We rent robots by the month to small factories, mostly for machine tending and packing, and we want our own six-axis arm. Rented units get hard use: new operators every few months, crashes, and a truck ride between customers. We'd take 400 a year. It must carry 10 kg, with the load's centre of mass up to 150 mm ahead of the tool face and 100 mm off to the side, and reach 1657 mm to the wrist centre. It should turn 300 degrees about its base, move its three big axes at 130 degrees a second, and repeat within 0.1 mm. Seal the wrist to IP54 and the body to IP50.

It has to fit what we own. Tools mount to ISO 9409-1-40-4-M6, and grippers need two 6 mm air lines and two M12 signal sockets close by. Our cabinets hold six 230 V servo drives for 5,750 W of motors in all. The arm must unplug from them without tools, and keep its zeros for three months in store. With whatever it stands on, it must stay under 400 kg and within 1.4 by 1.2 m of floor, and hold to an ordinary concrete floor with six anchors at most. If an axis is driven past its end at full speed, I accept a cheap part spoilt but not a main part of the arm. Our fitters must be able to change that part, or any motor, on site with hand tools.

Aim for 7,000 dollars to make, without the cabinet. The maker is a machine shop with a foundry next door. They won't spend more than about 5,000 dollars on tooling for any one part, and two fitters do all the assembly.

**Design reasoning**

**1. What the load asks of six joints**

I put the tool face 112 mm from the wrist centre. The load then sits up to √(262² + 100²) = 280 mm from it. The moving arm is estimated at 65 kg, with a mean lever of 0.74 m from the shoulder. Rated torque is the lesser of the reducer's rating and motor torque × ratio × 0.8 (cycloidal) or 0.7 (strain wave).

- J2, shoulder: 9.81 × (65 × 0.74 + 10 × 1.79) = 647 Nm to hold. A 2 kW motor through 121:1 gives 784.
- J3, elbow: about 200 Nm to hold. 1 kW through 108:1 gives 245.
- J4: 10 × 9.81 × 0.28 = 27.5 Nm of load. 400 W through 100:1 gives 76.
- J5: the same 27.5 Nm. 200 W through 80:1 gives 35.
- J6: 10 × 9.81 × 0.1 = 9.8 Nm. 150 W through 80:1 gives 24.
- J1, base: only inertia, about 100 kg m² stretched out. The peak of 1,225 Nm gives 12 rad/s², so full speed takes a quarter of a second.

The motors add up to 5,750 W. J1 and J2 share one type, so the renter stocks one large spare.

**2. A plate between a small base and an unknown floor**

The base stands on three M16 bolts, 311 mm apart from front to back. Bolted straight to concrete, J2's peak would pull 1,960 / 0.311 = 6.3 kN there. A 1,230 × 1,050 × 20 mm steel plate puts the anchors 930 mm apart, which cuts this to 2.1 kN. It needs four M20 anchors. They aren't optional: the whole 348 kg over half the plate's depth resists with only 1,790 Nm.

**3. Each big drive sits at its own joint**

A parallel linkage could keep the J3 drive down at the shoulder. That drive weighs 7.3 kg, so moving it saves 7.3 × 9.81 × 0.75 = 54 Nm of J2's 784. For that I'd add rods and bearings that crash damage can reach. A plain serial arm wins: 150 mm forward, 750 mm up the lower arm, 105 mm of elbow rise and 750 mm of forearm give 1,657 mm.

**4. The middle of J1 belongs to the cables**

A motor on J1's axis would push the cables outside, where 330° of turning wraps them round the base. The motor therefore stands 115 mm behind the axis. Gears of 28 and 87 teeth, module 2, drive a hollow reducer of 32.54:1, which makes 101:1. A steel tube of 48 mm bore with a nylon liner passes the harness. From the clamp below it to the grommet on top, 1 m of harness lies free and takes the twist, 165° each way.

**5. Cast links, because of the price**

Milled from solid, the lower arm would start as a block of about 85 kg (230 × 974 × 140 mm). Pressure dies for links this size break the tooling limit. Sand-cast A356 needs only patterns and core boxes.

- The lower arm is a hollow box with 7 mm walls. All of J2's peak on its smallest beam section gives 1,960,000 / 65,000 mm³ = 30 MPa. Sand-cast A356 stands about 60 in fatigue if heat treated to T6, which the drawing must call for.
- It stands on one side of both joints. A forked arm would need a second bearing at each joint, in line with the first.
- Twelve M10 screws hold it to J2. At 38 kN each and a friction of 0.15 they carry 12 × 38 × 0.15 × 60 = 4,100 Nm. A 4 mm steel ring spreads their heads on the aluminium.
- The base is ductile iron, since its weight loads no axis.

**6. A wrist without bevel gears**

Motors behind the elbow would need nested shafts and bevel gears, shimmed by hand. The J6 motor and reducer weigh 1.35 kg. Carried in the wrist, they cost J2 1.35 × 9.81 × 1.51 = 20 Nm. That is cheaper than the fitters' time.

The J5 motor lies across the fork's root and drives its reducer by a 9 mm toothed belt. At J5's peak the belt pulls 96 / (80 × 0.7) / 0.0229 = 75 N, and it bears 100.

**7. Something cheap takes the crash**

- J1: a soft steel post of Ø25 in a polyurethane sleeve, 140 mm from the axis, met at 167°. The drive's peak puts 1,225 / 0.14 = 8.75 kN on it. A run at full speed bends it. A pressed-in post might then have to be drilled out, so this one slides into its hole with 0.03 mm of play. An M8 set screw in a groove holds it, and its end has an M10 thread to pull it by.
- J2: two polyurethane blocks on the arm, backed by a cast rib. They land at 98° forward and 72° back, 3° and 2° past the range.
- J3: a lug on the arm between two round buffers on the elbow.
- J4 to J6 have the controller's limits alone.

**8. Leads that unplug, and zeros that stay**

Two lever-locked connectors sit on the base's sloping tail, with push-in air unions beside them. Each large motor has two keyed plugs. The upper arm's electrical leads have theirs on a block behind the J3 motor, under a cover.

Clamps on both sides of J4 grip its harness, so that no plug feels the twist. A battery board in the connector plate feeds the encoders 0.6 mA. Three months take 0.6 × 2,160 h = 1.3 Ah.

**9. Making, at 400 a year**

- Sand castings: base, turret, lower arm, elbow, gear case, forearm, wrist body and two covers. They get 1.5° of draft on most faces and 3 mm to machine. Seats that must agree are cut in one holding: the lower arm is screwed to its fixture on three feet per hub while both reducer seats are cut.
- Gears: 16MnCr5, turned, hobbed, case hardened, and ground on their seats.
- Tubes, trunnion, stop post and tool flange: turned.
- J4 motor plate: milled from 6061 plate.
- Floor plate, flat covers, brackets and gaskets: laser cut, and bent where needed, with no tooling of their own.
- J1 liner: PA6 from a simple two-part mould.
- Bought: motors with brakes and encoders, reducers, bearings, seals, belt, buffers, conduit, clamps and connectors.

**10. Assembly by two fitters**

1. Screw the centre gear to the J1 reducer, and the reducer into the turret. Screw the base to it from below, then fit cable tube and liner, and lay in the harness's loop before the plate closes the base.
2. Set this on the plate's two dowels and bolt it down. Fit the connector panel and the battery.
3. Fit the J1 motor, the J2 reducer and the J2 motor. The input gear is bolted to the J2 motor's shaft and goes in with it.
4. Screw on the lower arm, then the elbow with its J3 drive and plug block.
5. Build forearm, wrist and J4 drive on the bench. Bolt them to the elbow with six M10.
6. Draw the harness on through the arm, make the plugs, grease, close the covers and set the zeros, with a pin or key across J1 to J5 and by the marks on J6.

**11. Check against the brief**

- Payload 10 kg at the given offset: met on rated holding torque, with the link masses still estimates.
- Reach 1657 mm: met.
- Turn of 300°: met, 330°.
- 130°/s: to be tested. The ratings give 148°/s on the slowest big axis. That needs 2,985 rpm, while 2 kW at 9.55 Nm is a 2,000 rpm rating, so the motor must allow it for short runs.
- Repeat within 0.1 mm: not shown. J1's gears, each thinned by 0.12 mm, leave 0.24 / 87 / 32.54 × 1,657 = 0.14 mm of play at the wrist centre. They must be cut to mesh closer, and the arm then tested.
- IP54 and IP50: to be tested.
- Tool face, two air lines, two M12 sockets: met, with four M6 on a 40 mm circle, and the fittings 145 to 175 mm behind the wrist centre.
- 230 V, 5,750 W: met.
- Unplugs without tools: met.
- Zeros for three months: to be tested, with a cell of more than 1.3 Ah.
- Under 400 kg: met by estimate, 348 kg, of which the plate is 203.
- Floor area: met, 1.23 × 1.05 m. Anchors: met, four of six allowed; an M20 holds about 15 kN in ordinary concrete, against 2.1.
- Overrun spoils only a cheap part: to be tested on J1 to J3; missed on the wrist, which has no hard stops. Before release J4 and J5 need stops that spoil only a cheap buffer or pin, sized for a run at full speed; J4's must trail, since that axis turns a full 360°. J6 can do without, as only the gripper's own lines wind up past its end.
- Changed on site with hand tools: partly missed. The J1 motor comes off directly. J2's, and J3's and J5's under their covers, do so once the arm is propped, since each takes its brake with it. A prop can slip, so before release J2 and J3 each need a bolt-on lock that holds the joint at whatever angle a dead motor left it, sized for twice the holding torques in section 1, as the masses there are estimates. J4 and J5 need none: with the tool off, the wrist is let down by hand until it hangs. J6's needs the tool flange and reducer off first, and J4's comes off with the whole upper arm, which wants a hoist, unless trials show that it passes the elbow's rear hatch. If it sticks there, then before release the opening must grow and the harness plate make way, which may cost the elbow some stiffness. The J2 and J3 buffers each come off with one M6 screw. The J1 post draws out once its set screw is backed off. Before release a trial must show that a bent one does too.
- 7,000 dollars to make, and 5,000 of tooling for any one part: not costed. Sand castings, shared motors, laser-cut sheet and the bevel-free wrist serve it, but parts and patterns still need quotes.
- 400 a year by two fitters: not shown. Over some 225 working days that is 1.8 arms a day, so a trial build must be timed.
- Truck rides: not shown. Only the brakes hold the joints, so a folded pose and a brace for it must be worked out, then tried on the road.

Two more limits. J2's peak of 1,960 Nm exceeds the 1,764 Nm of tilt that J1's bearing takes in service, so the controller eases J2 at long reach. In an emergency the bearing takes 3,528 Nm. The tilt when J2 hits its blocks at full speed is still to be worked out; if it is higher, the blocks must be longer and softer. J4 twists its leads by 330° a metre, so they are torsion cables made for 360. The model still lacks the battery cell, the stops on J4 and J5, the locks on J2 and J3 and the brace for the road, and it has J1's gear play and the elbow's rear opening at their present size.

design.py (build123d, millimetres) builds the pieces and their assembly, and ends with product, the parts list, where each made piece names the folder of its shop programs. Its other words: bodies: what moves as one, the first standing still; joins: how the copies of a body hold; joints: a tree, each at 0 in the pose drawn; couples: gears, screws, belts and cables; cables: drawn only; order: each copy with the way it comes from, and how far; show: about six seconds of the product at work; stands: false if it is held, hung or bolted down; mounted: what a wall, door or bench holds; in_place: wound, tied or threaded where it sits; yearly: how many are made in a year; spec: the ratings, loads, sizes and flows of such a product; drives: what moves each axis; tools: tool points with their payload; unit: two parts of one bought reducer or screw. Part 1 of 5:

FILE: design.py
"""Six-axis industrial robot: 10 kg payload, 1657 mm reach to the wrist centre, on a steel floor plate.

The robot faces -y, so +x is its left. Each link is drawn in the frame of the axis that carries it.
"""
import math
from collections import namedtuple
from functools import cache

from build123d import *


# ---------------------------------------------------------------- skeleton
SHOULDER_Y, SHOULDER_Z = -150, 435  # J2 from J1 and from the floor plate
ARM_LENGTH = 750  # J2 to J3
ELBOW_RISE = 105  # J3 to the forearm's axis
FOREARM_LENGTH = 750  # J3 to the wrist centre, along J4
FLANGE_DROP = 112  # wrist centre to the tool face
LEAN, DROOP = 55, 3.5
FLOOR_PLATE_T = 20

BASE = Location((0, 0, FLOOR_PLATE_T))
ARM = BASE * Location((0, SHOULDER_Y, SHOULDER_Z), (-LEAN, 0, 0))
ELBOW = ARM * Location((0, 0, ARM_LENGTH), (LEAN + DROOP, 0, 0))
NOSE = ELBOW * Location((0, 0, ELBOW_RISE))
FOREARM = NOSE * Location((0, -FOREARM_LENGTH, 0))
WRIST = FOREARM * Location((0, 0, 0), (-DROOP, 0, 0))

# ---------------------------------------------------------------- shop standards
STOCK = 3  # machining allowance on castings
DRAFT, MOULD_DRAFT = math.tan(math.radians(1.5)), math.tan(math.radians(1))
LEAD = 0.5  # lead-in chamfer of seats
PILOT_LEAD, PILOT_CORD = 0.3, 1  # a small lead-in and a thin O-ring leave most of a short motor pilot in its seat
GROOVE_W = 2  # for an O-ring of 1.5
SLIP = 0.03  # a spigot is so much under its H7 seat
PRESS = 0.08
DOWEL_PLAY = 0.03  # paired dowels are pressed into one piece; the other's holes or slot are so much wider
MILLED_PLAY = 0.1  # a carrier's seat of over 100 is milled, not bored, and is so much wider that the dowel beside it goes in
SEAT_GRIP = 0.025  # an N7 seat, where a bearing's ring is pressed in
RING_PLAY = 0.02  # G6 seats and g6 journals, where a bearing's ring floats
RING_GRIP = 0.015  # an m5 journal, where it is pressed on
PRELOAD_T = 1.5  # a wave spring behind a floating ring, as fitted
GEAR_LEAD = 1  # chamfer of journals and tooth ends
ZERO_PIN, ZERO_KEY = 6, 5  # an axis is at its zero when this pin, or this key, lies across its joint
RUN = 0.1  # between the parts of a bought unit
GASKET, SQUEEZED = 1, 0.8
POINT, JIG_POINT = math.tan(math.radians(20)), math.tan(math.radians(31))  # 140 degree drills on the mill, 118 in the jig
PITCH = {3: 0.5, 4: 0.7, 5: 0.8, 6: 1, 8: 1.25, 10: 1.5, 12: 1.75, 16: 2}
TAP_DRILL = {3: 2.5, 4: 3.3, 5: 4.2, 6: 5, 8: 6.8, 10: 8.5, 12: 10.2}
CLEAR = {3: 3.4, 4: 4.5, 5: 5.5, 6: 6.6, 8: 9, 10: 11, 16: 17.5}
HEAD = {3: (5.5, 2.5), 4: (7, 3), 5: (8.5, 4), 6: (10, 5), 8: (13, 6), 10: (16, 8), 16: (24, 14)}  # ISO 4762: diameter, key
BUTTON = {3: (5.7, 1.65, 2), 4: (7.6, 2.2, 2.5), 5: (9.5, 2.75, 3)}  # ISO 7380: diameter, height, key
CENTRE = [(0, 0)]


# ---------------------------------------------------------------- outlines and plain features
# An outline is a list of corners (u, v, radius), across an axis: y, z across x; x, z across y; x, y across z.
def point(axis, level, u, v):
    return {"x": (level, u, v), "y": (u, level, v), "z": (u, v, level)}[axis]


def sense(way):
    """ "-X" gives ("x", -1)."""
    return way[1].lower(), int(way[0] + "1")


def at_angle(radius, angle, centre=(0, 0)):
    return centre[0] + radius * math.cos(math.radians(angle)), centre[1] + radius * math.sin(math.radians(angle))


def ring(pcd, count, start=0, centre=(0, 0)):
    return [at_angle(pcd / 2, start + 360 * k / count, centre) for k in range(count)]


def grid(us, vs):
    return [(u, v) for u in us for v in vs]


def shifted(spots, *centres):
    return [(u + cu, v + cv, *rest) for cu, cv in centres for u, v, *rest in spots]


def oblong(u0, u1, v0, v1, radius=0):
    return [(u0, v0, radius), (u1, v0, radius), (u1, v1, radius), (u0, v1, radius)]


def square(side, radius=0, centre=(0, 0)):
    return oblong(centre[0] - side / 2, centre[0] + side / 2, centre[1] - side / 2, centre[1] + side / 2, radius)


def disc(d, centre=(0, 0)):
    return square(d, d / 2, centre)


def both_v(half):
    """The whole of an outline that is symmetric about v = 0."""
    return half + [(c[0], -c[1], *c[2:]) for c in reversed(half) if c[1]]


def both_u(half):
    return half + [(-c[0], *c[1:]) for c in reversed(half) if c[0]]


def bends(corners):
    """For each corner: the ways in and out, and the angle between them (left is positive)."""
    spots = [complex(*c[:2]) for c in corners]
    ways = [(b - a) / abs(b - a) for a, b in zip(spots, spots[1:] + spots[:1])]
    return [(p, a, b, math.atan2((b / a).imag, (b / a).real)) for p, a, b in zip(spots, ways[-1:] + ways, ways)]


def arcs(corners):
    """For each corner: its arc's start, middle, end and centre, and its angle."""
    out = []
    for (p, a, b, turn), corner in zip(bends(corners), corners):
        radius = corner[2] if len(corner) > 2 else 0
        reach = radius * math.tan(abs(turn) / 2)
        centre = p - a * reach + a * 1j * math.copysign(radius, turn)
        out.append((p - a * reach, centre + (p - centre) / abs(p - centre) * radius if radius else p, p + b * reach, centre, turn))
    return out


def inset(corners, by, least=1):
    """The outline moved inward; a round corner keeps a radius of least."""
    hand = math.copysign(1, sum(turn for *_, turn in bends(corners)))
    out = []
    for (p, a, b, turn), corner in zip(bends(corners), corners):
        q = p + (a + b) / abs(a + b) * 1j * hand * by / math.cos(turn / 2)
        radius = corner[2] if len(corner) > 2 else 0
        out.append((q.real, q.imag, radius and max(radius - by * hand * math.copysign(1, turn), least)))
    return out


def face_of(corners, to_space):
    spot = lambda p: to_space(p.real, p.imag)
    edges, rounds = [], arcs(corners)
    for (start, middle, end, _, _), following in zip(rounds, rounds[1:] + rounds[:1]):
        if abs(end - start) > 1e-6:
            edges.append(Edge.make_three_point_arc(spot(start), spot(middle), spot(end)))
        if abs(following[0] - end) > 1e-6:
            edges.append(Edge.make_line(spot(end), spot(following[0])))
    return Face(Wire(edges))


def cross_section(axis, level, corners):
    return face_of(corners, lambda u, v: point(axis, level, u, v))


def lofted(axis, rows, mode=Mode.ADD, ruled=True):
    """A loft through rows of (level, outline)."""
    return loft([cross_section(axis, level, corners) for level, corners in rows], ruled=ruled, mode=mode)


def slab(axis, corners, start, end, mode=Mode.ADD):
    return extrude(cross_section(axis, start, corners), abs(end - start), point(axis, math.copysign(1, end - start), 0, 0), mode=mode)


def drafted(axis, corners, parting, *ends, mode=Mode.ADD, draft=DRAFT):
    """A prism that narrows from its parting toward one end, or toward both."""
    return lofted(axis, [(level, inset(corners, abs(level - parting) * draft)) for level in sorted((parting, *ends))], mode)


def turned(axis, profile, centre=(0, 0), mode=Mode.ADD):
    """A profile of (radius, level, corner radius) revolved about the axis."""
    outline = face_of(profile, lambda r, level: point(axis, level, centre[0] + r, centre[1]))
    return revolve(outline, Axis(point(axis, 0, *centre), point(axis, 1, 0, 0)), mode=mode)


def rods(axis, d, start, end, at=CENTRE, mode=Mode.ADD):
    circles = [Face(Wire.make_circle(d / 2, Plane(point(axis, start, *p), z_dir=point(axis, 1, 0, 0)))) for p in at]
    return extrude(circles, abs(end - start), point(axis, math.copysign(1, end - start), 0, 0), mode=mode)


def holes(axis, d, start, end, at=CENTRE):
    return rods(axis, d, start, end, at, Mode.SUBTRACT)


def chamfer_end(d, end, size=GEAR_LEAD):
    """Round an end that looks along +z."""
    turned("z", [(d / 2 - size, end), (d / 2 + size, end), (d / 2 + size, end - 2 * size)], mode=Mode.SUBTRACT)


def chamfer_mouth(d, start, size=LEAD):
    """In a bore that opens along -z."""
    turned("z", [(0, start), (d / 2 + size, start), (d / 2, start + size), (0, start + size)], mode=Mode.SUBTRACT)


def stepped(*steps, bore=0):
    """The profile of a shaft from steps of (diameter, from, to)."""
    return [(bore / 2, steps[0][1]), *((d / 2, z) for d, z0, z1 in steps for z in (z0, z1)), (bore / 2, steps[-1][2])]


def hexagon(flats, centre=(0, 0)):
    return ring(flats / math.cos(math.radians(30)), 6, 0, centre)


def edges_where(builder, test):
    """The edges of which ends and middle pass a test of (x, y, z)."""
    return [e for e in builder.edges() if all(test(*(e @ t)) for t in (0, 0.5, 1))]


def edges_on(builder, axis, level):
    return edges_where(builder, lambda *p: abs(p["xyz".index(axis)] - level) < 1e-4)


def seam(builder):
    """The edges where the last solid met what was there."""
    return builder.edges(Select.NEW)


# ---------------------------------------------------------------- machined features
# way: the side that the tool comes from; level: the face that it enters; over: how much stands above that face.
Cut = namedtuple("Cut", "kind name way level at d depth over")


def Facing(name, way, level, corners, over=STOCK + 1):
    return Cut("face", name, way, level, corners, 0, 0, over)


def Pocket(name, way, level, corners, depth, over=0):
    return Cut("pocket", name, way, level, corners, 0, depth, over)


def Bore(name, way, level, at, d, depth, over=0):
    return Cut("bore", name, way, level, at, d, depth, over)


def Seat(name, way, level, at, d, depth):
    """An H7 bore with a lead-in."""
    return Cut("seat", name, way, level, at, d, depth, 0)


def Lead(name, way, level, at, d, size=LEAD):
    """The lead-in of a seat that is bored from its other end."""
    return Cut("lead", name, way, level, at, d, size, 0)


def Groove(name, way, level, at, bore, cord):
    """In a face; its outer wall backs the O-ring, which is squeezed by a quarter."""
    return Cut("groove", name, way, level, at, bore + 2 * cord, 0.75 * cord, 0)


def Drill(name, way, level, at, d, depth, over=0):
    return Cut("drill", name, way, level, at, d, depth, over)


def JigDrill(name, way, level, at, d, depth, over):
    return Cut("jig", name, way, level, at, d, depth, over)


def Ream(name, way, level, at, d, depth):
    return Cut("ream", name, way, level, at, d, depth, 0)


def Tap(name, way, level, at, m, depth, over=0):
    return Cut("tap", name, way, level, at, m, depth, over)


def pilot_hole(cut):
    """Diameter and depth of the hole that is drilled first."""
    if cut.kind == "tap":
        return TAP_DRILL[cut.d], cut.depth + 3 * PITCH[cut.d]
    return (round(cut.d, 1) - (0.2 if cut.d < 13 else 0.5), cut.depth + 1.5) if cut.kind == "ream" else (cut.d, cut.depth)


def cutters(cut):
    """The solids that a machined feature takes away."""
    axis, sign = sense(cut.way)
    if cut.kind in ("face", "pocket"):
        return [Solid.extrude(cross_section(axis, cut.level - sign * cut.depth, cut.at), point(axis, sign * (cut.depth + cut.over), 0, 0))]
    r, (pilot, deep) = cut.d / 2, pilot_hole(cut)
    mouth = [(0, -cut.over), (r + LEAD, 0), (r, LEAD)] if cut.kind == "seat" else [(0, -cut.over), (r, -cut.over)]
    below = [(pilot / 2, cut.depth), (pilot / 2, deep)] if cut.kind in ("tap", "ream") else []
    tip = deep + pilot / 2 * {"drill": POINT, "tap": POINT, "ream": POINT, "jig": JIG_POINT}.get(cut.kind, 0)
    profile = {
        "lead": [(0, 0), (r + cut.depth, 0), (r, cut.depth), (0, cut.depth)], "groove": oblong(r - GROOVE_W, r, 0, cut.depth),
    }.get(cut.kind, [*mouth, (r, cut.depth), *below, (0, tip)])
    one = Solid.revolve(
        face_of(profile, lambda radius, down: point(axis, cut.level - sign * down, radius, 0)), 360, Axis((0, 0, 0), point(axis, 1, 0, 0)),
    )
    return [Pos(point(axis, 0, *p)) * one for p in cut.at]


def machine(cuts, place=Location()):
    for cut in cuts:
        add([place * tool for tool in cutters(cut)], mode=Mode.SUBTRACT)


def sealed_seat(name, way, level, centre, d, depth, cord):
    """A spigot's seat, with a step at its mouth for the O-ring that lies round the spigot."""
    step = 0.75 * cord
    return [
        Bore(f"{name} O-ring step", way, level, [centre], d + 2.8 * cord, step),
        Seat(f"{name} seat", way, level - sense(way)[1] * step, [centre], d, depth - step),
    ]


def motor_mouth(name, way, level, centre, motor):
    """Where a motor enters a seat that is bored from the gear side: the step for the O-ring on its pilot, and the lead-in."""
    step, seat = sealed_seat(name, way, level, centre, motor.pilot, motor.pilot_h, PILOT_CORD)
    return [step, Lead(seat.name, way, seat.level, seat.at, seat.d, PILOT_LEAD)]


def face_seal(name, way, level, centre, bore, cord):
    """A recess whose wall backs an O-ring, and squeezes it by a quarter."""
    return Bore(f"{name} O-ring recess", way, level, [centre], bore + 2 * cord, 0.75 * cord)


def zero_notch(way, level, u0, u1, v0, v1, depth):
    return Pocket("zero notch", way, level, oblong(u0, u1, v0, v1, 2), depth)


def facing_out(frame, way, level, at=CENTRE, spin=0):
    """Places whose z points that way."""
    axis, sign = sense(way)
    return [
        frame * Plane(point(axis, level, *p), (0, 1, 0) if axis == "x" else (1, 0, 0), point(axis, sign, 0, 0)).location * Rot(0, 0, spin)
        for p in at
    ]


# ---------------------------------------------------------------- bought drives, in catalogue sizes
Servo = namedtuple("Servo", "name side length pilot pilot_h pcd screw flange shaft shaft_l key grams")
# Each comes with a lip seal on its shaft, which keeps the joint's grease out of it
MOTOR_2000 = Servo(
    "AC servo motor 130 frame 230 V 2 kW 9.55 Nm with 24 V brake, thermistor, absolute encoder and angled plugs", 130, 318, 110, 5, 145, 8,
    14, 22, 50, 6, 10200,
)
MOTOR_1000 = Servo(
    "AC servo motor 80 frame 230 V 1 kW 3.18 Nm with 24 V brake, thermistor and absolute encoder", 80, 150, 70, 3, 90, 6, 8, 19, 35, 6,
    3500,
)
MOTOR_400 = Servo(
    "AC servo motor 60 frame 230 V 400 W 1.27 Nm with 24 V brake, thermistor and absolute encoder", 60, 130, 50, 3, 70, 5, 7, 14, 30, 5,
    1700,
)
MOTOR_200 = Servo(
    "AC servo motor 60 frame 230 V 200 W 0.64 Nm with 24 V brake, thermistor and absolute encoder", 60, 108, 50, 3, 70, 5, 7, 14, 30, 5,
    1300,
)
MOTOR_150 = Servo(
    "AC servo motor 40 frame 230 V 150 W 0.48 Nm with 24 V brake, thermistor and absolute encoder", 40, 122, 30, 2.5, 46, 4, 5, 8, 25, 3,
    700,
)

# Cycloidal reducers; lengths count from the case's seat toward the output, but spigot_l and back the other way, and the ratio is input to carrier with the case held.
Cycloid = namedtuple(
    "Cycloid", "name ratio flange flange_t spigot spigot_l nose_l pcd count screw carrier back face out_pcd out_count out_screw grams",
)
DOWEL_GRIP = 10  # a dowel, as thick as the screws, clocks each carrier and stands so deep in it
RV_J1 = Cycloid("hollow cycloidal reducer of RV-50C size, 490 Nm", 32.54, 224, 16, 182, 20, 36, 206, 14, 8, 150, 24, 48, 120, 9, 10, 14600)
RV_J2 = Cycloid("cycloidal reducer of RV-80E size, 121:1, 784 Nm", 121, 222, 16, 182, 27, 25, 204, 16, 8, 150, 39, 37, 120, 12, 10, 13100)
RV_J3 = Cycloid("cycloidal reducer of RV-25N size, 108:1, 245 Nm", 107.66, 133, 16, 108, 18, 23, 123, 16, 5, 94, 26, 35, 70, 9, 8, 3800)


def motor_holes(motor, centre=(0, 0)):
    return ring(motor.pcd, 4, 45, centre)


def case_holes(unit, centre=(0, 0)):
    return ring(unit.pcd, unit.count, 90 + 180 / unit.count, centre)


def carrier_holes(unit, centre=(0, 0)):
    return ring(unit.out_pcd, unit.out_count, 270 + 180 / unit.out_count, centre)


def carrier_dowel(unit, centre=(0, 0)):
    return ring(unit.out_pcd, 1, 270, centre)


def dowel_hole(unit, way, level, centre=(0, 0)):
    return Ream("carrier dowel", way, level, carrier_dowel(unit, centre), unit.out_screw, DOWEL_GRIP + 1)


Gear = namedtuple("Gear", "module teeth start end")
BACKLASH = 0.12

# ---------------------------------------------------------------- base
BASE_R, BASE_TAIL, BASE_TOP, BASE_WALL = 183, 340, 150, 7
BASE_PLAN = [(-BASE_R, -BASE_R, BASE_R), (BASE_R, -BASE_R, BASE_R), (BASE_R, BASE_TAIL, 12), (-BASE_R, BASE_TAIL, 12)]
BASE_CONE = [(0, -STOCK), (BASE_R + 0.5, -STOCK), (BASE_R - 2, 90, 7), (141, 104, 50), (119, BASE_TOP + STOCK), (0, BASE_TOP + STOCK)]
BASE_SIDE = [(0, -20), (360, -20), (360, 30), (242, 148, 8), (178, 146, 10), (156, 108, 20), (0, 84)]
PANEL = Location((0, 289, 97), (-45, 0, 0))  # the tail's sloping face
ANCHOR_SEAT = 43
ANCHORS = [(0, -186), (152, 125), (-152, 125)]
BASE_DOWELS, BASE_DOWEL = grid((-171, 171), (136,)), (12, 30)  # they place the base on its plate
DOWEL_SLOT_L, DOWEL_SLOT_W = 14, BASE_DOWEL[0] + DOWEL_PLAY  # the left dowel only sets the base's heading, in a slot
DOWEL_SLOT = shifted(oblong(-DOWEL_SLOT_L / 2, DOWEL_SLOT_L / 2, -DOWEL_SLOT_W / 2, DOWEL_SLOT_W / 2, BASE_DOWEL[0] / 2), BASE_DOWELS[1])
ANCHOR_BAY = oblong(122, 230, 82, 170, 14)
FRONT_FOOT = oblong(-33, 33, -214, -146, 4)
STOP_R, STOP_SEAT, STOP_TOP, STOP_D, STOP_GRIP = 140, 122, 175, 25, 40
STOP_SLEEVE = (24.3, 35)  # its bore is stretched by 3% on the post
# The post slides in, so that a bent one can be drawn; a set screw from the front holds it by a groove, low in the hole where little bends it
STOP_SCREW_AT, STOP_SCREW_FACE, STOP_NECK = (0, 92), -163, 22
J1_ZERO, J1_ZERO_SEAT = [(0, 199)], 146
HARNESS_CLAMP_AT, HARNESS_CLAMP_SEAT = (0, 150), 72
LINER_SCREWS = grid((-39, 39), (0,))
Clamp = namedtuple("Clamp", "bore pitch height hole", defaults=[CLEAR[5]])
CONDUIT = 30  # a polyurethane hose for bends down to one diameter; a wire helix in its wall of 1.5 keeps it round
CONDUIT_CLAMP, HARNESS_CLAMP = Clamp(CONDUIT - 0.5, 48, 22), Clamp(33, 60, 26)  # narrower than the hose and the taped harness
CLAMP_SCREWS, HARNESS_CLAMP_SCREWS = (grid((-clamp.pitch / 2, clamp.pitch / 2), (0,)) for clamp in (CONDUIT_CLAMP, HARNESS_CLAMP))
J1_SEAT = 176  # the turret's face on the reducer case
CARRIER_SEAT, HUB_UNDERSIDE = J1_SEAT - RV_J1.face, 104
J1_TUBE, J1_TUBE_BORE, J1_TUBE_TOP = 55, 48, 261
J1_CARRIER_SEAL, BASE_EARTH, PANEL_EARTH = (96, 2), (0, 42), (-50, 41)
# J1's grease goes in on the turret's deck, down through gears and discs, along the carrier's bore into the recess under it,
# and out between two carrier screws to a plug on the base's right
J1_DRAIN_X, J1_OUTLET, J1_OUTLET_FACE, J1_OUTLET_PLUG = -40, (-11, 115), -143, 12
PANEL_SIZE, PANEL_T = oblong(-167, 167, -64, 64, 8), 4
PANEL_WINDOW = oblong(-146, 146, -50, 50, 8)
PANEL_SCREWS = grid((-157, 157), (-40, 40)) + grid((0,), (-57, 57))
# Heavy-duty connectors: place, and the lengths of housing, screw pitch and cut-out
Connector = namedtuple("Connector", "at length pitch cutout")
SIGNAL = Connector((120, 0), 73, 83, 65)  # size 10B
POWER = Connector((-120, 0), 93, 103, 86)  # size 16B
SIGNAL_SCREWS, POWER_SCREWS = (shifted(grid((-16, 16), (-size.pitch / 2, size.pitch / 2)), size.at) for size in (SIGNAL, POWER))
AIR_INLETS = [(-22, 41), (22, 41)]
BOARD_SIZE, BOARD_T, BOARD_AT, BOARD_HOLES, STANDOFF = (96, 56), 1.6, (0, -10), grid((-43, 43), (-23, 23)), 10
BATTERY_HATCH, BATTERY_WINDOW = shifted(oblong(-63, 63, -40, 40, 5), BOARD_AT), shifted(oblong(-51, 51, -31, 31, 3), BOARD_AT)
BATTERY_SCREWS = shifted(grid((-57, 57), (-33, 33)), BOARD_AT)
CELL_AT, BOARD_PLUG = (0, 14), (0, -17)
BASE_FIXTURE = [  # in the bays and under the reducer, all plugged afterwards
    Tap("fixture holes", "+Z", ANCHOR_SEAT + 2, grid((-140, 140), (94, 158)), 8, 17),
    Tap("inner fixture holes", "+Z", BASE_TOP - 9, [at_angle(84, angle) for angle in (30, 150, 245, 295)], 8, 22),
]
BASE_BELOW = [
    Facing("feet", "-Z", 0, oblong(-193, 193, -216, 350)),
    Bore("hub underside", "-Z", HUB_UNDERSIDE, CENTRE, 146, 0, STOCK + 1),
    Bore("lead-in for the cable tube", "-Z", HUB_UNDERSIDE, CENTRE, J1_TUBE + 1, 2),
    Tap("earth screw", "-Z", HUB_UNDERSIDE, [BASE_EARTH], 5, 10),
    Drill("carrier screws", "-Z", HUB_UNDERSIDE, carrier_holes(RV_J1), CLEAR[10], 26),
    Drill("anchor holes", "-Z", 0, ANCHORS, CLEAR[16], ANCHOR_SEAT + 3),
    Ream("base dowel", "-Z", 0, BASE_DOWELS[:1], BASE_DOWEL[0], 14),
    Pocket("dowel slot", "-Z", 0, DOWEL_SLOT, 14),
    Tap("liner screws", "-Z", HUB_UNDERSIDE, LINER_SCREWS, 4, 12),
    Bore("harness clamp seats", "-Z", HARNESS_CLAMP_SEAT, shifted(HARNESS_CLAMP_SCREWS, HARNESS_CLAMP_AT), 30, 0, STOCK + 1),
    Tap("harness clamp screws", "-Z", HARNESS_CLAMP_SEAT, shifted(HARNESS_CLAMP_SCREWS, HARNESS_CLAMP_AT), 5, 12),
]
BASE_ABOVE = [
    Bore("top", "+Z", BASE_TOP, CENTRE, 241, 0, STOCK + 1),
    Bore("room for the case", "+Z", BASE_TOP, CENTRE, RV_J1.spigot + 4, 12),
    Seat("carrier seat", "+Z", BASE_TOP - 12, CENTRE, RV_J1.carrier + MILLED_PLAY, BASE_TOP - 12 - CARRIER_SEAT),
    face_seal("carrier", "+Z", CARRIER_SEAT, (0, 0), *J1_CARRIER_SEAL),
    Seat("cable tube seat", "+Z", CARRIER_SEAT - 0.75 * J1_CARRIER_SEAL[1], CENTRE, J1_TUBE, 22),
    dowel_hole(RV_J1, "+Z", CARRIER_SEAT),
    Drill("J1 grease drain", "+Z", CARRIER_SEAT, [(J1_DRAIN_X, J1_OUTLET[0])], 10, CARRIER_SEAT - J1_OUTLET[1]),
    Bore("stop boss", "+Z", STOP_SEAT, [(0, -STOP_R)], 47, 0, BASE_TOP - STOP_SEAT + 1),
    Seat("stop post", "+Z", STOP_SEAT, [(0, -STOP_R)], STOP_D, STOP_GRIP),
    Bore("zero pin seat", "+Z", J1_ZERO_SEAT, J1_ZERO, 14, 0, STOCK),
    Ream("zero pin", "+Z", J1_ZERO_SEAT, J1_ZERO, ZERO_PIN, 10),
    Bore("anchor seats", "+Z", ANCHOR_SEAT, ANCHORS, 42, 0, STOCK + 1),
]
BASE_JIG = [
    JigDrill("J1 grease way", "-X", J1_OUTLET_FACE, [J1_OUTLET], TAP_DRILL[J1_OUTLET_PLUG], J1_DRAIN_X - J1_OUTLET_FACE, 1),
    Tap("J1 grease outlet", "-X", J1_OUTLET_FACE, [J1_OUTLET], J1_OUTLET_PLUG, 16, 1),
    Tap("stop screw", "-Y", STOP_SCREW_FACE, [STOP_SCREW_AT], 8, 12, 1),
]
BASE_PANEL = [
    Facing("connector face", "+Z", 0, oblong(-190, 190, -80, 80)),
    Pocket("connector window", "+Z", 0, PANEL_WINDOW, 14),
    Tap("connector plate screws", "+Z", 0, PANEL_SCREWS, 5, 11),
]


def either_side(corners):
    return corners, [(-x, y, r) for x, y, r in corners]


DATUM_PAD, FRONT_BAY = oblong(170, 190, 100, 160, 3), oblong(-30, 30, -240, -158, 28)
STOP_BOSS = [(0, ANCHOR_SEAT), (24, ANCHOR_SEAT), (22, STOP_SEAT + STOCK), (0, STOP_SEAT + STOCK)]
REDUCER_WELL = [(0, 160), (0, CARRIER_SEAT + STOCK), (71, CARRIER_SEAT + STOCK), (72, 141), (89, 141), (90, 160)]
OUTLET_BOSS = oblong(J1_OUTLET_FACE - 0.5, -72, J1_OUTLET[0] - 12, J1_OUTLET[0] + 12, 3)
OUTLET_BOSS_Z = (J1_OUTLET[1] - 11, J1_OUTLET[1] + 12)
BAY_FLOOR, BASE_SKY = ANCHOR_SEAT + 2, BASE_TOP + 10


@cache
def base_outside():
    with BuildPart() as body:
        # the tail, with its upper edges rounded
        slab("x", BASE_SIDE, -200, 200)
        drafted("z", oblong(-BASE_R, BASE_R, -50, BASE_TAIL), -STOCK, BASE_SKY, mode=Mode.INTERSECT)
        crest = edges_where(body, lambda x, y, z: z > 80 and abs(x) > BASE_R - 6 and y < 250)
        slope = edges_where(body, lambda x, y, z: z > 45 and abs(x) > BASE_R - 6 and y > 240)
        fillet(crest + slope, 5)
        # the round pedestal, and a bay for each rear anchor bolt
        turned("z", BASE_CONE)
        for bay in either_side(ANCHOR_BAY):
            drafted("z", bay, BASE_SKY, BAY_FLOOR, mode=Mode.SUBTRACT)
        fillet([e for e in edges_on(body, "z", BAY_FLOOR) if abs(e.center().X) < BASE_R - 5], 3)
        fillet(max(edges_where(body, lambda x, y, z: y > 90 and 98 < z < 107), key=lambda e: e.length), 10)
        for pad in either_side(DATUM_PAD):
            drafted("z", pad, -STOCK, 10)
        # the front foot and the boss of the J1 stop
        drafted("z", FRONT_FOOT, -STOCK, BAY_FLOOR)
        fillet([e for e in seam(body) if e.bounding_box().size.Z > ANCHOR_SEAT], 6)
        drafted("z", FRONT_BAY, BASE_SKY, BAY_FLOOR, mode=Mode.SUBTRACT)
        turned("z", STOP_BOSS, (0, -STOP_R))
        # the boss of the grease outlet, and the reducer's well
        drafted("z", OUTLET_BOSS, OUTLET_BOSS_Z[0] - 4, OUTLET_BOSS_Z[1])
        turned("z", REDUCER_WELL, mode=Mode.SUBTRACT)
    return body.part


# The hollow under the base, with four ribs, and bosses for anchor bolts, stop post, zero pin and harness clamp
PEDESTAL_ROOM = [
    (0, -20), (200, -20), (200, 76.5), (136, 98, 30), (116, 126, 8), (80, 122, 5), (77, HUB_UNDERSIDE - STOCK, 3),
    (0, HUB_UNDERSIDE - STOCK),
]
TAIL_ROOM = [(122, -20), (360, -20), (360, 13), (234, 140, 6), (183, 139, 6), (161, 101, 20), (122, 94)]
REAR_BOSS, FRONT_BOSS, STOP_BOSS_INSIDE = oblong(128, 230, 101, 149, 23), oblong(-37, 37, -240, -151, 35), 60
BASE_RIB = [(64, oblong(110, 190, -3, 3)), (102, oblong(75, 190, -4, 4)), (140, oblong(75, 190, -5, 5))]
BASE_RIB_ANGLES = (0, 180, 220, 320)
HUB_PRINT = [(0, 90), (23, 90), (23, CARRIER_SEAT + STOCK), (21, 170), (0, 170)]


@cache
def base_core():
    inside = inset(BASE_PLAN, BASE_WALL, 6)
    with BuildPart() as core:
        turned("z", PEDESTAL_ROOM)
        slab("x", TAIL_ROOM, -200, 200)
        drafted("z", inside, -STOCK, BASE_SKY, mode=Mode.INTERSECT)
        for bay in either_side(inset(ANCHOR_BAY, -BASE_WALL)):
            drafted("z", bay, BASE_SKY, ANCHOR_SEAT - 12, mode=Mode.SUBTRACT)
        for boss in either_side(REAR_BOSS):
            slab("z", boss, -STOCK, ANCHOR_SEAT, Mode.SUBTRACT)
        slab("z", FRONT_BOSS, -STOCK, 130, Mode.SUBTRACT)
        rods("z", STOP_BOSS_INSIDE, STOP_SEAT - STOP_GRIP - 10, BASE_TOP, [(0, -STOP_R)], Mode.SUBTRACT)
        rods("z", 22, J1_ZERO_SEAT - 18, BASE_TOP, J1_ZERO, Mode.SUBTRACT)
        rods("z", 20, HARNESS_CLAMP_SEAT - STOCK, BASE_TOP, shifted(HARNESS_CLAMP_SCREWS, HARNESS_CLAMP_AT), Mode.SUBTRACT)
        slab("z", OUTLET_BOSS, *OUTLET_BOSS_Z, Mode.SUBTRACT)
        rib = lofted("z", BASE_RIB, Mode.PRIVATE)
        add([Rot(0, 0, angle) * rib for angle in BASE_RIB_ANGLES], mode=Mode.SUBTRACT)
        # core prints, below and through the hub
        drafted("z", inset(inside, -16), -STOCK, -30)
        turned("z", HUB_PRINT)
    return core.part


def make_base():
    with BuildPart() as base:
        add(base_outside())
        add(base_core(), mode=Mode.SUBTRACT)
        machine(BASE_FIXTURE + BASE_BELOW + BASE_ABOVE + BASE_JIG)
        machine(BASE_PANEL, PANEL)
    return base.part


STOP_HEIGHT = STOP_TOP - STOP_SEAT
STOP_FIT, STOP_GROOVE = (STOP_D - SLIP) / 2, (STOP_SCREW_AT[1] - STOP_SEAT - 5, STOP_SCREW_AT[1] - STOP_SEAT + 5)
STOP_OUTSIDE = [
    (STOP_D / 2 - LEAD, -STOP_GRIP), (STOP_FIT, 2 - STOP_GRIP), (STOP_FIT, STOP_GROOVE[0]), (STOP_NECK / 2, STOP_GROOVE[0]),
    (STOP_NECK / 2, STOP_GROOVE[1]), (STOP_FIT, STOP_GROOVE[1]), (STOP_FIT, STOP_HEIGHT - 2), (STOP_D / 2 - 1, STOP_HEIGHT),
]
STOP_END = [Tap("pulling thread", "+Z", STOP_HEIGHT, CENTRE, 10, 18)]


def make_stop_post():
    with BuildPart() as post:
        turned("z", [(0, -STOP_GRIP), *STOP_OUTSIDE, (0, STOP_HEIGHT)])
        machine(STOP_END)
    return post.part


def make_battery_board():
    with BuildPart() as board:
        slab("z", oblong(-BOARD_SIZE[0] / 2, BOARD_SIZE[0] / 2, -BOARD_SIZE[1] / 2, BOARD_SIZE[1] / 2), 0, BOARD_T)
        holes("z", 3.2, 0, BOARD_T, BOARD_HOLES)
        holes("z", 2.6, 0, BOARD_T, shifted([(23.25, -6), (-23.25, 6)], CELL_AT))  # the cell holder's rivets
    return board.part


# Cable tubes: (radius, z) from the shoulder that they are pressed up to.
J1_TUBE_LENGTH, J1_TUBE_SEAT = J1_TUBE_TOP - HUB_UNDERSIDE, CARRIER_SEAT - HUB_UNDERSIDE - 2
J1_TUBE_OUTSIDE = [
    (30, -5), (30, 0), ((J1_TUBE + PRESS) / 2, 0), ((J1_TUBE + PRESS) / 2, J1_TUBE_SEAT), (J1_TUBE / 2 - 0.1, J1_TUBE_SEAT + 1),
    (J1_TUBE / 2 - 0.1, J1_TUBE_LENGTH - 3), (J1_TUBE / 2 - 1, J1_TUBE_LENGTH),
]


def eased_bore(outside, bore, ease=0.8):
    """A bore with both mouths chamfered, so that they don't chafe the cables."""
    start, end = outside[0][1], outside[-1][1]
    return [(bore / 2 + ease, end), (bore / 2, end - ease), (bore / 2, start + ease), (bore / 2 + ease, start)]


def tube(outside, bore):
    with BuildPart() as body:
        turned("z", outside + eased_bore(outside, bore))
    return body.part


def make_j1_cable_tube():
    return tube(J1_TUBE_OUTSIDE, J1_TUBE_BORE)


# A nylon liner with a bell mouth, and the grommet at the other end, keep the harness off the steel tube
LINER_R, LINER_WALL, LINER_TOP, LINER_EASE, LINER_BOSS, BELL_R, BELL_END = J1_TUBE_BORE / 2 - 0.1, 2.2, 25, 1, 9, 10, -15
LINER_FLANGE, LINER_HOLES = both_u([(0, -42, 33), (56, 0, 10), (0, 42, 33)]), [disc(5, at) for at in LINER_SCREWS]


def make_j1_liner():
    inner, back, lean = LINER_R - LINER_WALL, BELL_END + LINER_WALL, (LINER_TOP - BELL_END) * MOULD_DRAFT
    mouth = inner + BELL_R + 0.5
    with BuildPart() as liner:
        drafted("z", LINER_FLANGE, BELL_END, back)
        holes("z", 2 * mouth, BELL_END, back)
        turned(
            "z",
            [
                (inner, BELL_END, BELL_R), (mouth, BELL_END), (mouth, back), (LINER_R, back, BELL_R - LINER_WALL), (LINER_R - lean, LINER_TOP),
                (inner - lean, LINER_TOP, LINER_EASE),
            ],
        )
        for at in LINER_SCREWS:
            drafted("z", disc(LINER_BOSS, at), back, 0)
        for hole in LINER_HOLES:
            drafted("z", hole, BELL_END, 0, mode=Mode.SUBTRACT, draft=MOULD_DRAFT)
    return liner.part


# ---------------------------------------------------------------- turret
SHOULDER = (SHOULDER_Y, SHOULDER_Z)
DECK, J1_MOTOR_SEAT, TURRET_R, LOBE_UNDERSIDE = 265, 280, 115, 180
CENTRE_GEAR, J1_PINION = Gear(2, 87, 4, 22), Gear(2, 28, 44, 66)
J1_MOTOR_AT = (0, CENTRE_GEAR.module * (CENTRE_GEAR.teeth + J1_PINION.teeth) / 2)
GEAR_Z, GEAR_CEILING = 212, 239  # the centre gear's underside, and the roof over it
J1_BEARING, J1_SEAL = (65, 85, 10), (55, 72, 8)  # 6813
DRUM_R, DRUM_RIM, DRUM_BACK, J2_SEAT, J2_MOTOR_SEAT = 120, 20, -103, -87, 64
NECK_SIDE = 65
NECK = [(-254, 382), (-175, 227, 8), (-104, 180, 20), (-40, 180), (-40, 412)]
EYE_AT, EYE_FACES = at_angle(137, 44, SHOULDER), (-47, -33)  # the lifting eye
EYE = [(*at_angle(r, angle, SHOULDER), corner) for r, angle, corner in ((110, 72, 0), (166, 52, 22), (166, 37, 22), (110, 24, 0))]
J1_GREASE, J2_GREASE = [(74, 42)], [(-50, SHOULDER_Y)]
# The dog under the motor's lobe meets the J1 stop with either flank; its tail takes the zero pin
DOG_ANGLE, DOG_UNDERSIDE, DOG_REACH = 5.8, 156, (119, 209)
# The J2 buffers' faces lie on radii, so far from the arm's middle, and land flat at these leans of the arm.
# The front land, which the arm's weight drives it onto, stands out past the drum's rim, under 32 of the block's 36.
# A block that has stopped a run at full speed is renewed.
J2_BUFFER_ANGLE, J2_FRONT_STOP, J2_REAR_STOP, LAND_FACES = 34, 98, 72, (DRUM_BACK - 8, -62)
LAND_ANGLE, LEDGE_ANGLE = 90 + J2_FRONT_STOP + J2_BUFFER_ANGLE, 90 - J2_REAR_STOP - J2_BUFFER_ANGLE
J2_LAND = [  # the lump on the neck's front, with a flat for the buffer and a round nose
    (*at_angle(r, LAND_ANGLE + past, SHOULDER), corner)
    for r, past, corner in ((110, 0, 0), (159, 0, 6), (158, 5, 10), (146, 34, 6), (110, 34, 0))
]
J2_LEDGE = [
    (*at_angle(r, LEDGE_ANGLE - past, SHOULDER), corner) for r, past, corner in ((110, 0, 0), (174, 0, 4), (174, 6, 6), (146, 28, 4), (110, 28, 0))
]
J2_ZERO_R, J2_ZERO_ANGLE = 128, 250  # the pin passes the arm's pointer into the neck while the arm stands upright
TURRET_EARTH = (92, 30)
GROMMET_Z, GROMMET_T, GROMMET_SQUEEZED, GROMMET_PITCH, GROMMET_ANGLE = DECK + 4, 10, 9, 92, 145  # on the deck as cast
GROMMET_SCREWS = ring(GROMMET_PITCH, 2, GROMMET_ANGLE)
J2_PLUG_SEAT = SHOULDER_Z + DRUM_R - 3
POST_AT, POST_SCREWS, POST_RISE = (-92, 4), grid((8,), (44, 58)), 58  # the harness post on the deck
TURRET_FIXTURE = [  # some case screw holes go right through, for the fixture
    Drill("J1 fixture holes", "+Z", DECK, case_holes(RV_J1)[3::7], TAP_DRILL[8], 72, STOCK + 2),
    Drill("J2 fixture holes", "-X", J2_SEAT, case_holes(RV_J2, SHOULDER)[2::4], TAP_DRILL[8], 68),
]
DOG_HOLE = Ream("zero pin", "-Z", DOG_UNDERSIDE, J1_ZERO, ZERO_PIN, 30)
TURRET_BELOW = [
    Bore("case face", "-Z", J1_SEAT, CENTRE, 2 * TURRET_R + 2, 0, STOCK + 3),
    *sealed_seat("J1 case", "-Z", J1_SEAT, (0, 0), RV_J1.spigot, RV_J1.spigot_l + 2, 2),
    Bore("gear chamber", "-Z", J1_SEAT + RV_J1.spigot_l + 2, CENTRE, 181, GEAR_CEILING - J1_SEAT - RV_J1.spigot_l - 2),
    Seat("bearing seat", "-Z", GEAR_CEILING, CENTRE, J1_BEARING[1] + RING_PLAY, J1_BEARING[2] + PRELOAD_T),
    Seat("seal seat", "-Z", GEAR_CEILING + J1_BEARING[2] + PRELOAD_T, CENTRE, J1_SEAL[1], J1_SEAL[2] + 2 - PRELOAD_T),
    Bore("way for the cable tube", "-Z", GEAR_CEILING + J1_BEARING[2] + J1_SEAL[2] + 2, CENTRE, J1_TUBE + 3, 12),
    Tap("case screws", "-Z", J1_SEAT, case_holes(RV_J1), 8, 16),
    DOG_HOLE,
]
TURRET_ABOVE = [
    Facing("J1 motor face", "+Z", J1_MOTOR_SEAT, square(160, 9, J1_MOTOR_AT), STOCK + 3),
    Facing("deck", "+Z", DECK, oblong(40, 135, 20, 47, 9), STOCK + 3),
    Facing("harness post seat", "+Z", DECK, oblong(-135, -69, 25, 80, 9), STOCK + 3),
    *sealed_seat("J1 motor", "+Z", J1_MOTOR_SEAT, J1_MOTOR_AT, MOTOR_2000.pilot, 7, 2),
    Bore("way for the pinion", "+Z", J1_MOTOR_SEAT - 7, [J1_MOTOR_AT], 70, J1_MOTOR_SEAT - 7 - GEAR_CEILING - 6),
    Bore("pinion chamber", "+Z", GEAR_CEILING + 6, [J1_MOTOR_AT], 66, 43),
    Tap("J1 motor screws", "+Z", J1_MOTOR_SEAT, motor_holes(MOTOR_2000, J1_MOTOR_AT), 8, 18),
    Tap("harness post screws", "+Z", DECK, shifted(POST_SCREWS, POST_AT), 5, 11),
    Tap("earth screw", "+Z", DECK, [TURRET_EARTH], 5, 10),
    Tap("grommet screws", "+Z", GROMMET_Z, GROMMET_SCREWS, 5, 14, 1),
    Tap("J1 grease port", "+Z", DECK, J1_GREASE, 8, 24),
    Bore("J2 grease plug seat", "+Z", J2_PLUG_SEAT, J2_GREASE, 14, 0, 4),
    Tap("J2 grease port", "+Z", J2_PLUG_SEAT, J2_GREASE, 8, 28),
]
TURRET_RIGHT = [
    Facing("drum rim", "-X", DRUM_BACK, disc(2 * DRUM_R + 2, SHOULDER), DRUM_BACK - LAND_FACES[0] + 1),
    Bore("room for the case", "-X", DRUM_BACK, [SHOULDER], RV_J2.flange + 3, J2_SEAT - DRUM_BACK),
    *sealed_seat("J2 case", "-X", J2_SEAT, SHOULDER, RV_J2.spigot, RV_J2.spigot_l + 2, 2),
    Tap("case screws", "-X", J2_SEAT, case_holes(RV_J2, SHOULDER), 8, 16),
    Ream("zero pin", "-X", LAND_FACES[0], [at_angle(J2_ZERO_R, J2_ZERO_ANGLE, SHOULDER)], ZERO_PIN, 12),
    Bore("lifting eye", "-X", EYE_FACES[0], [EYE_AT], 24, 16, 1),
]
TURRET_LEFT = [
    Facing("J2 motor face", "+X", J2_MOTOR_SEAT, square(136, 0, SHOULDER)),
    *sealed_seat("J2 motor", "+X", J2_MOTOR_SEAT, SHOULDER, MOTOR_2000.pilot, 7, 2),
    Tap("J2 motor screws", "+X", J2_MOTOR_SEAT, motor_holes(MOTOR_2000, SHOULDER), 8, 18),
]


DRUM_RECESS = shifted(both_u([(110, 110, 110), (110, -28, 110), (49, -141, 70)]), SHOULDER)
RECESS_FLOOR = -22


@cache
def motor_boss():
    """The J2 motor's square flange on its waisted boss, with eight ribs; the slanting ones rise to the screws."""
    top, under = J2_MOTOR_SEAT + STOCK, J2_MOTOR_SEAT - 12
    ribs = []
    for rise in ([(66, 26), (40, 26)], [(84, under + 2), (40, under + 2)]):
        with BuildPart() as rib:
            slab("z", [(x, r) for r, x in [(40, -30), (160, -30), (160, DRUM_RIM - 3), (106, DRUM_RIM - 3), *rise]], -3.5, 3.5)
        ribs.append(rib.part)
    with BuildPart() as boss:
        add([Pos(0, *SHOULDER) * Rot(45 * k, 0, 0) * ribs[k % 2] for k in range(8)])
        slab("x", inset(DRUM_RECESS, -3), -40, top, Mode.INTERSECT)
        turned("x", [(0, -30), (100, -30), (100, RECESS_FLOOR - 2), (50, 8, 16), (48, under - 8, 8), (58, under + 1), (0, under + 1)], SHOULDER)
        slab("x", square(MOTOR_2000.side + 1, 16, SHOULDER), under, top)
        for corner in motor_holes(MOTOR_2000, SHOULDER):
            turned("x", [(0, 34), (10, 34, 6), (10, under + 1), (0, under + 1)], corner)
    return boss.part


LOBE = both_u([(0, 191), (73, 188, 22), (80, 70)])  # carries the J1 motor
MOTOR_PAD, MOTOR_PAD_HALF = oblong(48, 182, DECK - 6, J1_MOTOR_SEAT + STOCK + 2), 66

LOBE_DRAFT = [(0, LOBE_UNDERSIDE - 2), (90, LOBE_UNDERSIDE), (90, 170), (-90, 170), (-90, LOBE_UNDERSIDE)]
FOOT_DRAFT = both_u([(0, J1_SEAT - STOCK - 2), (120, J1_SEAT - 2), (120, DECK + 2), (0, DECK + STOCK + 2)])
NECK_SLOPE = [(NECK_SIDE + 2, 298), (DRUM_RIM - 2, 394), (DRUM_RIM - 2, 420), (90, 420), (90, 298)]
DRUM = [(0, DRUM_BACK - STOCK), (DRUM_R - 2.5, DRUM_BACK - STOCK), (DRUM_R, 0), (DRUM_R - 0.5, DRUM_RIM, 3), (0, DRUM_RIM)]


DOG_PLAN = both_u([(*at_angle(r, 90 - DOG_ANGLE), 0) for r in (DOG_REACH[0] - 10, DOG_REACH[1] + 10)])
DOG_SIDE = oblong(*DOG_REACH, DOG_UNDERSIDE, LOBE_UNDERSIDE + 4, 3)


@cache
def turret_outside():
    with BuildPart() as dog:
        drafted("x", DOG_SIDE, 0, -30, 30)
        slab("z", DOG_PLAN, DOG_UNDERSIDE - 5, DECK, Mode.INTERSECT)
    with BuildPart() as foot:
        slab("z", LOBE, LOBE_UNDERSIDE - 2, 280)
        slab("y", LOBE_DRAFT, 0, 200, Mode.SUBTRACT)
        rods("z", 2 * TURRET_R, 160, 280)
        fillet([e for e in seam(foot) if e.geom_type == GeomType.LINE], 20)
        slab("y", FOOT_DRAFT, -120, 200, Mode.INTERSECT)
        drafted("x", MOTOR_PAD, 0, -MOTOR_PAD_HALF, MOTOR_PAD_HALF)
    with BuildPart() as neck:
        drafted("x", NECK, 0, DRUM_BACK + 2, NECK_SIDE, draft=DRAFT * 0.8)
        slab("y", NECK_SLOPE, -300, 0, Mode.SUBTRACT)
        chin = lambda x, y, z: y < -50 and z < 385 and (x > 15 or x < DRUM_BACK + 3) and z < 233 - 1.95 * min(y + 175, 0)
        fillet(edges_where(neck, chin), 6)
    with BuildPart() as body:
        # the neck blends into the foot's rim and into its deck
        add(neck.part)
        add(foot.part)
        fillet(edges_where(body, lambda x, y, z: abs(x - NECK_SIDE) < 1.5 and abs(math.hypot(x, y) - TURRET_R) < 0.1 and y < 0), 10)
        fillet(edges_where(body, lambda x, y, z: abs(y - NECK[-1][0]) < 2.5 and DECK < z < DECK + 6), 8)
        # the drum and its lifting eye
        turned("x", DRUM, SHOULDER)
        drafted("x", EYE, EYE_FACES[1], EYE_FACES[0])
        fillet([e for e in seam(body) if e.length < 20], 15)
        # what the stops land on
        for land, face in ((J2_LAND, LAND_FACES[0]), (J2_LEDGE, DRUM_BACK + 2)):
            drafted("x", land, LAND_FACES[1], face, draft=DRAFT * 0.8)
        add(dog.part)
    return body.part


@cache
def drum_recess():
    with BuildPart() as recess:
        drafted("x", DRUM_RECESS, DRUM_RIM, RECESS_FLOOR, 100)
    return recess.part


GEAR_CHAMBER = [(0, 140), (87, 140), (87, GEAR_CEILING - STOCK, 5), (25, GEAR_CEILING - STOCK, 3), (25, 295), (0, 295)]
PINION_CHAMBER = [(0, 205), (30, 205, 4), (30, 310), (0, 310)]
LOBE_ROOMS = either_side([(66, 180, 14), (69, 104, 6), (46, 116, 6), (37, 148, 20), (26, 158, 5), (26, 180, 5)])
J2_CHAMBER = [
    (0, -135), (89, -135), (87, -44, 8), (38, -6, 12), (36, J2_MOTOR_SEAT - 6), (51, J2_MOTOR_SEAT - 4), (51, J2_MOTOR_SEAT + STOCK),
    (0, J2_MOTOR_SEAT + STOCK),
]
NECK_POCKET = [(-240, 234, 276), (-170, 240, 284), (-120, 248, 284), (-56, 252, 284)]  # y, floor, roof
NECK_HOLLOWS = [  # outline, from x, to x
    ([(-186, 270, 8), (-200, 322, 10), (-150, 318, 60), (-84, 338, 14), (-56, 352, 6), (-56, 270, 8)], -88, -34),
    ([(-166, 256, 6), (-160, 232, 8), (-124, 208, 6), (-124, 256, 6)], -86, 44),
    (oblong(-140, -82, 214, 262, 8), -86, -60),
    ([(-78, 270, 6), (-78, 304, 10), (-56, 340, 3), (-56, 270, 6)], -40, 32),
]
NECK_HAUNCH = [(0, -92), (136, -92), (106, -62), (0, -62)]  # ties the neck's right wall to the J2 seat


@cache
def turret_rooms():
    """J1 gear chamber, the hollows under the motor, J2 chamber, and the pocket in the neck."""
    with BuildPart() as gears:
        turned("z", GEAR_CHAMBER)
        turned("z", PINION_CHAMBER, J1_MOTOR_AT)
    with BuildPart() as lobe:
        for room in LOBE_ROOMS:
            slab("z", room, 150, GEAR_CEILING - 1)
    with BuildPart() as chamber:
        turned("x", J2_CHAMBER, SHOULDER)
    with BuildPart() as pocket:
        lofted("y", [(y, oblong(-90, 46, floor, roof, 10)) for y, floor, roof in NECK_POCKET])
        for hollow in NECK_HOLLOWS:
            slab("x", *hollow)
        turned("x", NECK_HAUNCH, SHOULDER, Mode.SUBTRACT)
    return gears.part, *lobe.solids(), chamber.part, pocket.part


@cache
def turret_casting():
    with BuildPart() as casting:
        add(turret_outside())
        add(drum_recess(), mode=Mode.SUBTRACT)
        add(motor_boss())
        add(turret_rooms(), mode=Mode.SUBTRACT)
    return casting.part


def make_turret():
    with BuildPart() as turret:
        add(turret_casting())
        machine(TURRET_FIXTURE + TURRET_BELOW + TURRET_ABOVE + TURRET_RIGHT + TURRET_LEFT)
    return turret.part


# ---------------------------------------------------------------- lower arm (z runs from J2 to J3)
ARM_INSIDE, HUB_INSIDE, HUB_OUTSIDE, ARM_PARTING, ARM_WALL = -100, -115, -162, -135, 7
ELBOW_AT, J2_HUB_R, J3_HUB_R = (0, ARM_LENGTH), 115, 70
J2_WELL_R, J3_WELL_R = 74, 47  # round the carrier screws
# z, inner face, outer face, half width, half width of the inner face
ARM_ROWS = [
    (0, HUB_INSIDE, -158, 111, 106),
    (105, HUB_INSIDE, -178, 104, 98),
    (182, HUB_INSIDE, -193, 94, 88),
    (204, ARM_INSIDE, -195, 88, 54),
    (330, ARM_INSIDE, -192, 77, 49),
    (460, ARM_INSIDE, -183, 68, 46),
    (600, ARM_INSIDE, -172, 61, 42),
    (ARM_LENGTH, ARM_INSIDE, -159, 62, 44),
]
WINDOWS = [(262, 86, 52), (387, 74, 46), (512, 66, 44)]  # z, length, width
CABLE_WINDOWS = [(278, 120, 44), (505, 110, 44)]  # in the outer face
J2_BUFFER_R, J2_BLOCK = 146, (50, 45, 36)  # each block's length along the radius, its thickness, and its height
# The lug strikes the J3 buffers on the elbow, and each of its flanks lands flat on one.
LUG_AT, LUG_TOP, LUG_RECESS = (8, 572), -58, 9
LUG = shifted([(-9.5, 18, 6), (21.5, 18, 6), (13, -20, 6), (-31, -20, 5)], LUG_AT)
J3_ZERO = 84  # from J3 to the pin that passes the arm's ear into the elbow while the forearm is square to the arm
ARM_CLAMPS, CLAMP_PAD = grid((12,), (175, 615)), -198
J3_SEAT = -72
J2_FACE, J3_FACE = J2_SEAT - RV_J2.face, J3_SEAT - RV_J3.face
J2_CARRIER_SEAL, J3_CARRIER_SEAL = (96, 2), (50, 2)
J2_SCREW_SEAT, J3_SCREW_SEAT = J2_FACE - 23, J3_FACE - 27
RING_T = 4  # steel rings under the carrier screws spread their 38 and 24 kN on the casting


def behind_face(r, back, *corner):
    """A place so far along the front J2 buffer's face, and so far behind it."""
    return (*at_angle(back, J2_BUFFER_ANGLE, at_angle(r, 90 + J2_BUFFER_ANGLE)), *corner)


J2_BUFFERS = both_u([behind_face(J2_BUFFER_R, J2_BLOCK[1] / 2)])
J2_BUFFER_BAYS = either_side([behind_face(r, back, 7) for r, back in ((112, -30), (112, J2_BLOCK[1]), (185, J2_BLOCK[1]), (185, -30))])
J2_RIB, J2_RIB_TOP = both_u([behind_face(120, J2_BLOCK[1] - STOCK, 4), behind_face(178, J2_BLOCK[1] - STOCK, 4), (-52, 184, 6)]), -83
J2_POINTER = [(*at_angle(r, J2_ZERO_ANGLE + off), corner) for r, off, corner in ((105, -14, 0), (J2_ZERO_R + 19, 0, 9), (105, 14, 0))]
J3_EAR, EAR_BACK = both_u([(22, ARM_LENGTH + 55, 0), (10, ARM_LENGTH + J3_ZERO + 10, 8)]), ARM_PARTING - 3
# Three sunk screws through each hub hold the arm on its fixture. The feet round them are milled in one plane,
# and carry it while both carrier seats are cut
ARM_FEET = [*(at_angle(95, angle) for angle in (0, 180, 270)), *(at_angle(58, angle, ELBOW_AT) for angle in (0, 90, 180))]
ARM_DATUM = HUB_OUTSIDE + 2
ARM_FIXTURE = [
    JigDrill("J2 fixture screw heads", "+X", HUB_INSIDE, ARM_FEET[:3], 14, 7, STOCK + 1),
    JigDrill("J3 fixture screw heads", "+X", ARM_INSIDE, ARM_FEET[3:], 14, 7, STOCK + 1),
    JigDrill("outer fixture screw heads", "-X", ARM_DATUM, ARM_FEET, 14, 5, STOCK + 1),
    Drill("fixture holes", "-X", ARM_DATUM, ARM_FEET, CLEAR[6], ARM_INSIDE - ARM_DATUM),
]
ARM_LEFT = [
    Facing("shoulder face", "+X", HUB_INSIDE, oblong(-130, 130, -150, 118, 9)),
    Facing("elbow face", "+X", ARM_INSIDE, disc(150, ELBOW_AT)),
    Facing("lug", "+X", LUG_TOP, disc(80, LUG_AT)),
    *(Pocket("buffer seat", "+X", J2_RIB_TOP, bay, J2_RIB_TOP - HUB_INSIDE) for bay in J2_BUFFER_BAYS),
    Seat("J2 carrier seat", "+X", HUB_INSIDE, CENTRE, RV_J2.carrier + MILLED_PLAY, HUB_INSIDE - J2_FACE),
    Seat("J3 carrier seat", "+X", ARM_INSIDE, [ELBOW_AT], RV_J3.carrier, ARM_INSIDE - J3_FACE),
    face_seal("J2 carrier", "+X", J2_FACE, (0, 0), *J2_CARRIER_SEAL),
    face_seal("J3 carrier", "+X", J3_FACE, ELBOW_AT, *J3_CARRIER_SEAL),
    Drill("J2 carrier screws", "+X", J2_FACE, carrier_holes(RV_J2), CLEAR[10], 27),
    Drill("J3 carrier screws", "+X", J3_FACE, carrier_holes(RV_J3, ELBOW_AT), CLEAR[8], 31),
    dowel_hole(RV_J2, "+X", J2_FACE),
    dowel_hole(RV_J3, "+X", J3_FACE, ELBOW_AT),
    Ream("J2 zero pin", "+X", HUB_INSIDE, [at_angle(J2_ZERO_R, J2_ZERO_ANGLE)], ZERO_PIN, HUB_INSIDE - EAR_BACK + 1),
    Ream("J3 zero pin", "+X", ARM_INSIDE - 2, [(0, ARM_LENGTH + J3_ZERO)], ZERO_PIN, ARM_INSIDE - EAR_BACK - 1),
    Tap("J2 buffer screws", "+X", HUB_INSIDE, J2_BUFFERS, 6, 15),
    Bore("lug recess", "+X", LUG_TOP, [LUG_AT], 14, LUG_RECESS),
    Tap("lug screw", "+X", LUG_TOP - LUG_RECESS, [LUG_AT], 8, 13),
]
ARM_RIGHT = [
    Bore("feet", "-X", ARM_DATUM, ARM_FEET, 26, 0, STOCK + 1),
    Bore("J2 screw seat", "-X", J2_SCREW_SEAT, CENTRE, 142, 0, STOCK + 1),
    Bore("J3 screw seat", "-X", J3_SCREW_SEAT, [ELBOW_AT], 88, 0, STOCK + 1),
    Tap("J2 grease outlet", "-X", J2_SCREW_SEAT, CENTRE, 8, 26),
    Tap("J3 grease outlet", "-X", J3_SCREW_SEAT, [ELBOW_AT], 8, 30),
    *(Facing("clamp pad", "-X", CLAMP_PAD, oblong(y - 36, y + 36, z - 18, z + 18)) for y, z in ARM_CLAMPS),
    Tap("clamp screws", "-X", CLAMP_PAD, shifted(CLAMP_SCREWS, *ARM_CLAMPS), 5, 12),
]


def arm_section(inner, outer, half, flat):
    """Eight sides, with a ridge at the parting."""
    shoulder = inner - (12 if inner == ARM_INSIDE else 6)
    return both_v([(inner, flat, 4), (shoulder, half - 0.8, 5), (ARM_PARTING, half, 0), (outer + 10, half - 1.2, 8), (outer, half - 16, 8)])


def window(z, length, width):
    return oblong(-width / 2, width / 2, z - length / 2, z + length / 2, 13)


def arm_hub(r, inside):
    return [(0, inside + STOCK), (r - 1, inside + STOCK), (r, ARM_PARTING), (r - 1, HUB_OUTSIDE, 7), (0, HUB_OUTSIDE)]


def screw_well(r, seat):
    return [(0, -200), (r + 4, -200), (r, seat - STOCK, 3), (0, seat - STOCK)]


@cache
def arm_outside():
    with BuildPart() as body:
        lofted("z", [(z, arm_section(inner + STOCK * (inner == HUB_INSIDE), *rest)) for z, inner, *rest in ARM_ROWS])
        turned("x", arm_hub(J2_HUB_R, HUB_INSIDE))
        turned("x", arm_hub(J3_HUB_R, ARM_INSIDE), ELBOW_AT)
        turned("x", screw_well(J2_WELL_R, J2_SCREW_SEAT), mode=Mode.SUBTRACT)
        turned("x", screw_well(J3_WELL_R, J3_SCREW_SEAT), ELBOW_AT, Mode.SUBTRACT)
        # the lug of the J3 stop, the rib behind the J2 buffers, the ears of the zero pins, and the pads of the conduit's clamps
        drafted("x", LUG, ARM_INSIDE - 2, LUG_TOP + STOCK)
        fillet(seam(body), 4)
        drafted("x", J2_RIB, HUB_INSIDE, J2_RIB_TOP)
        drafted("x", J2_POINTER, ARM_PARTING, EAR_BACK, HUB_INSIDE + STOCK)
        drafted("x", J3_EAR, ARM_PARTING, EAR_BACK, ARM_INSIDE - 2)
        for y, z in ARM_CLAMPS:
            lofted("x", [(-166, oblong(y - 33, y + 33, z - 17, z + 17, 5)), (CLAMP_PAD - STOCK, oblong(y - 32, y + 32, z - 14, z + 14, 4))])
    return body.part
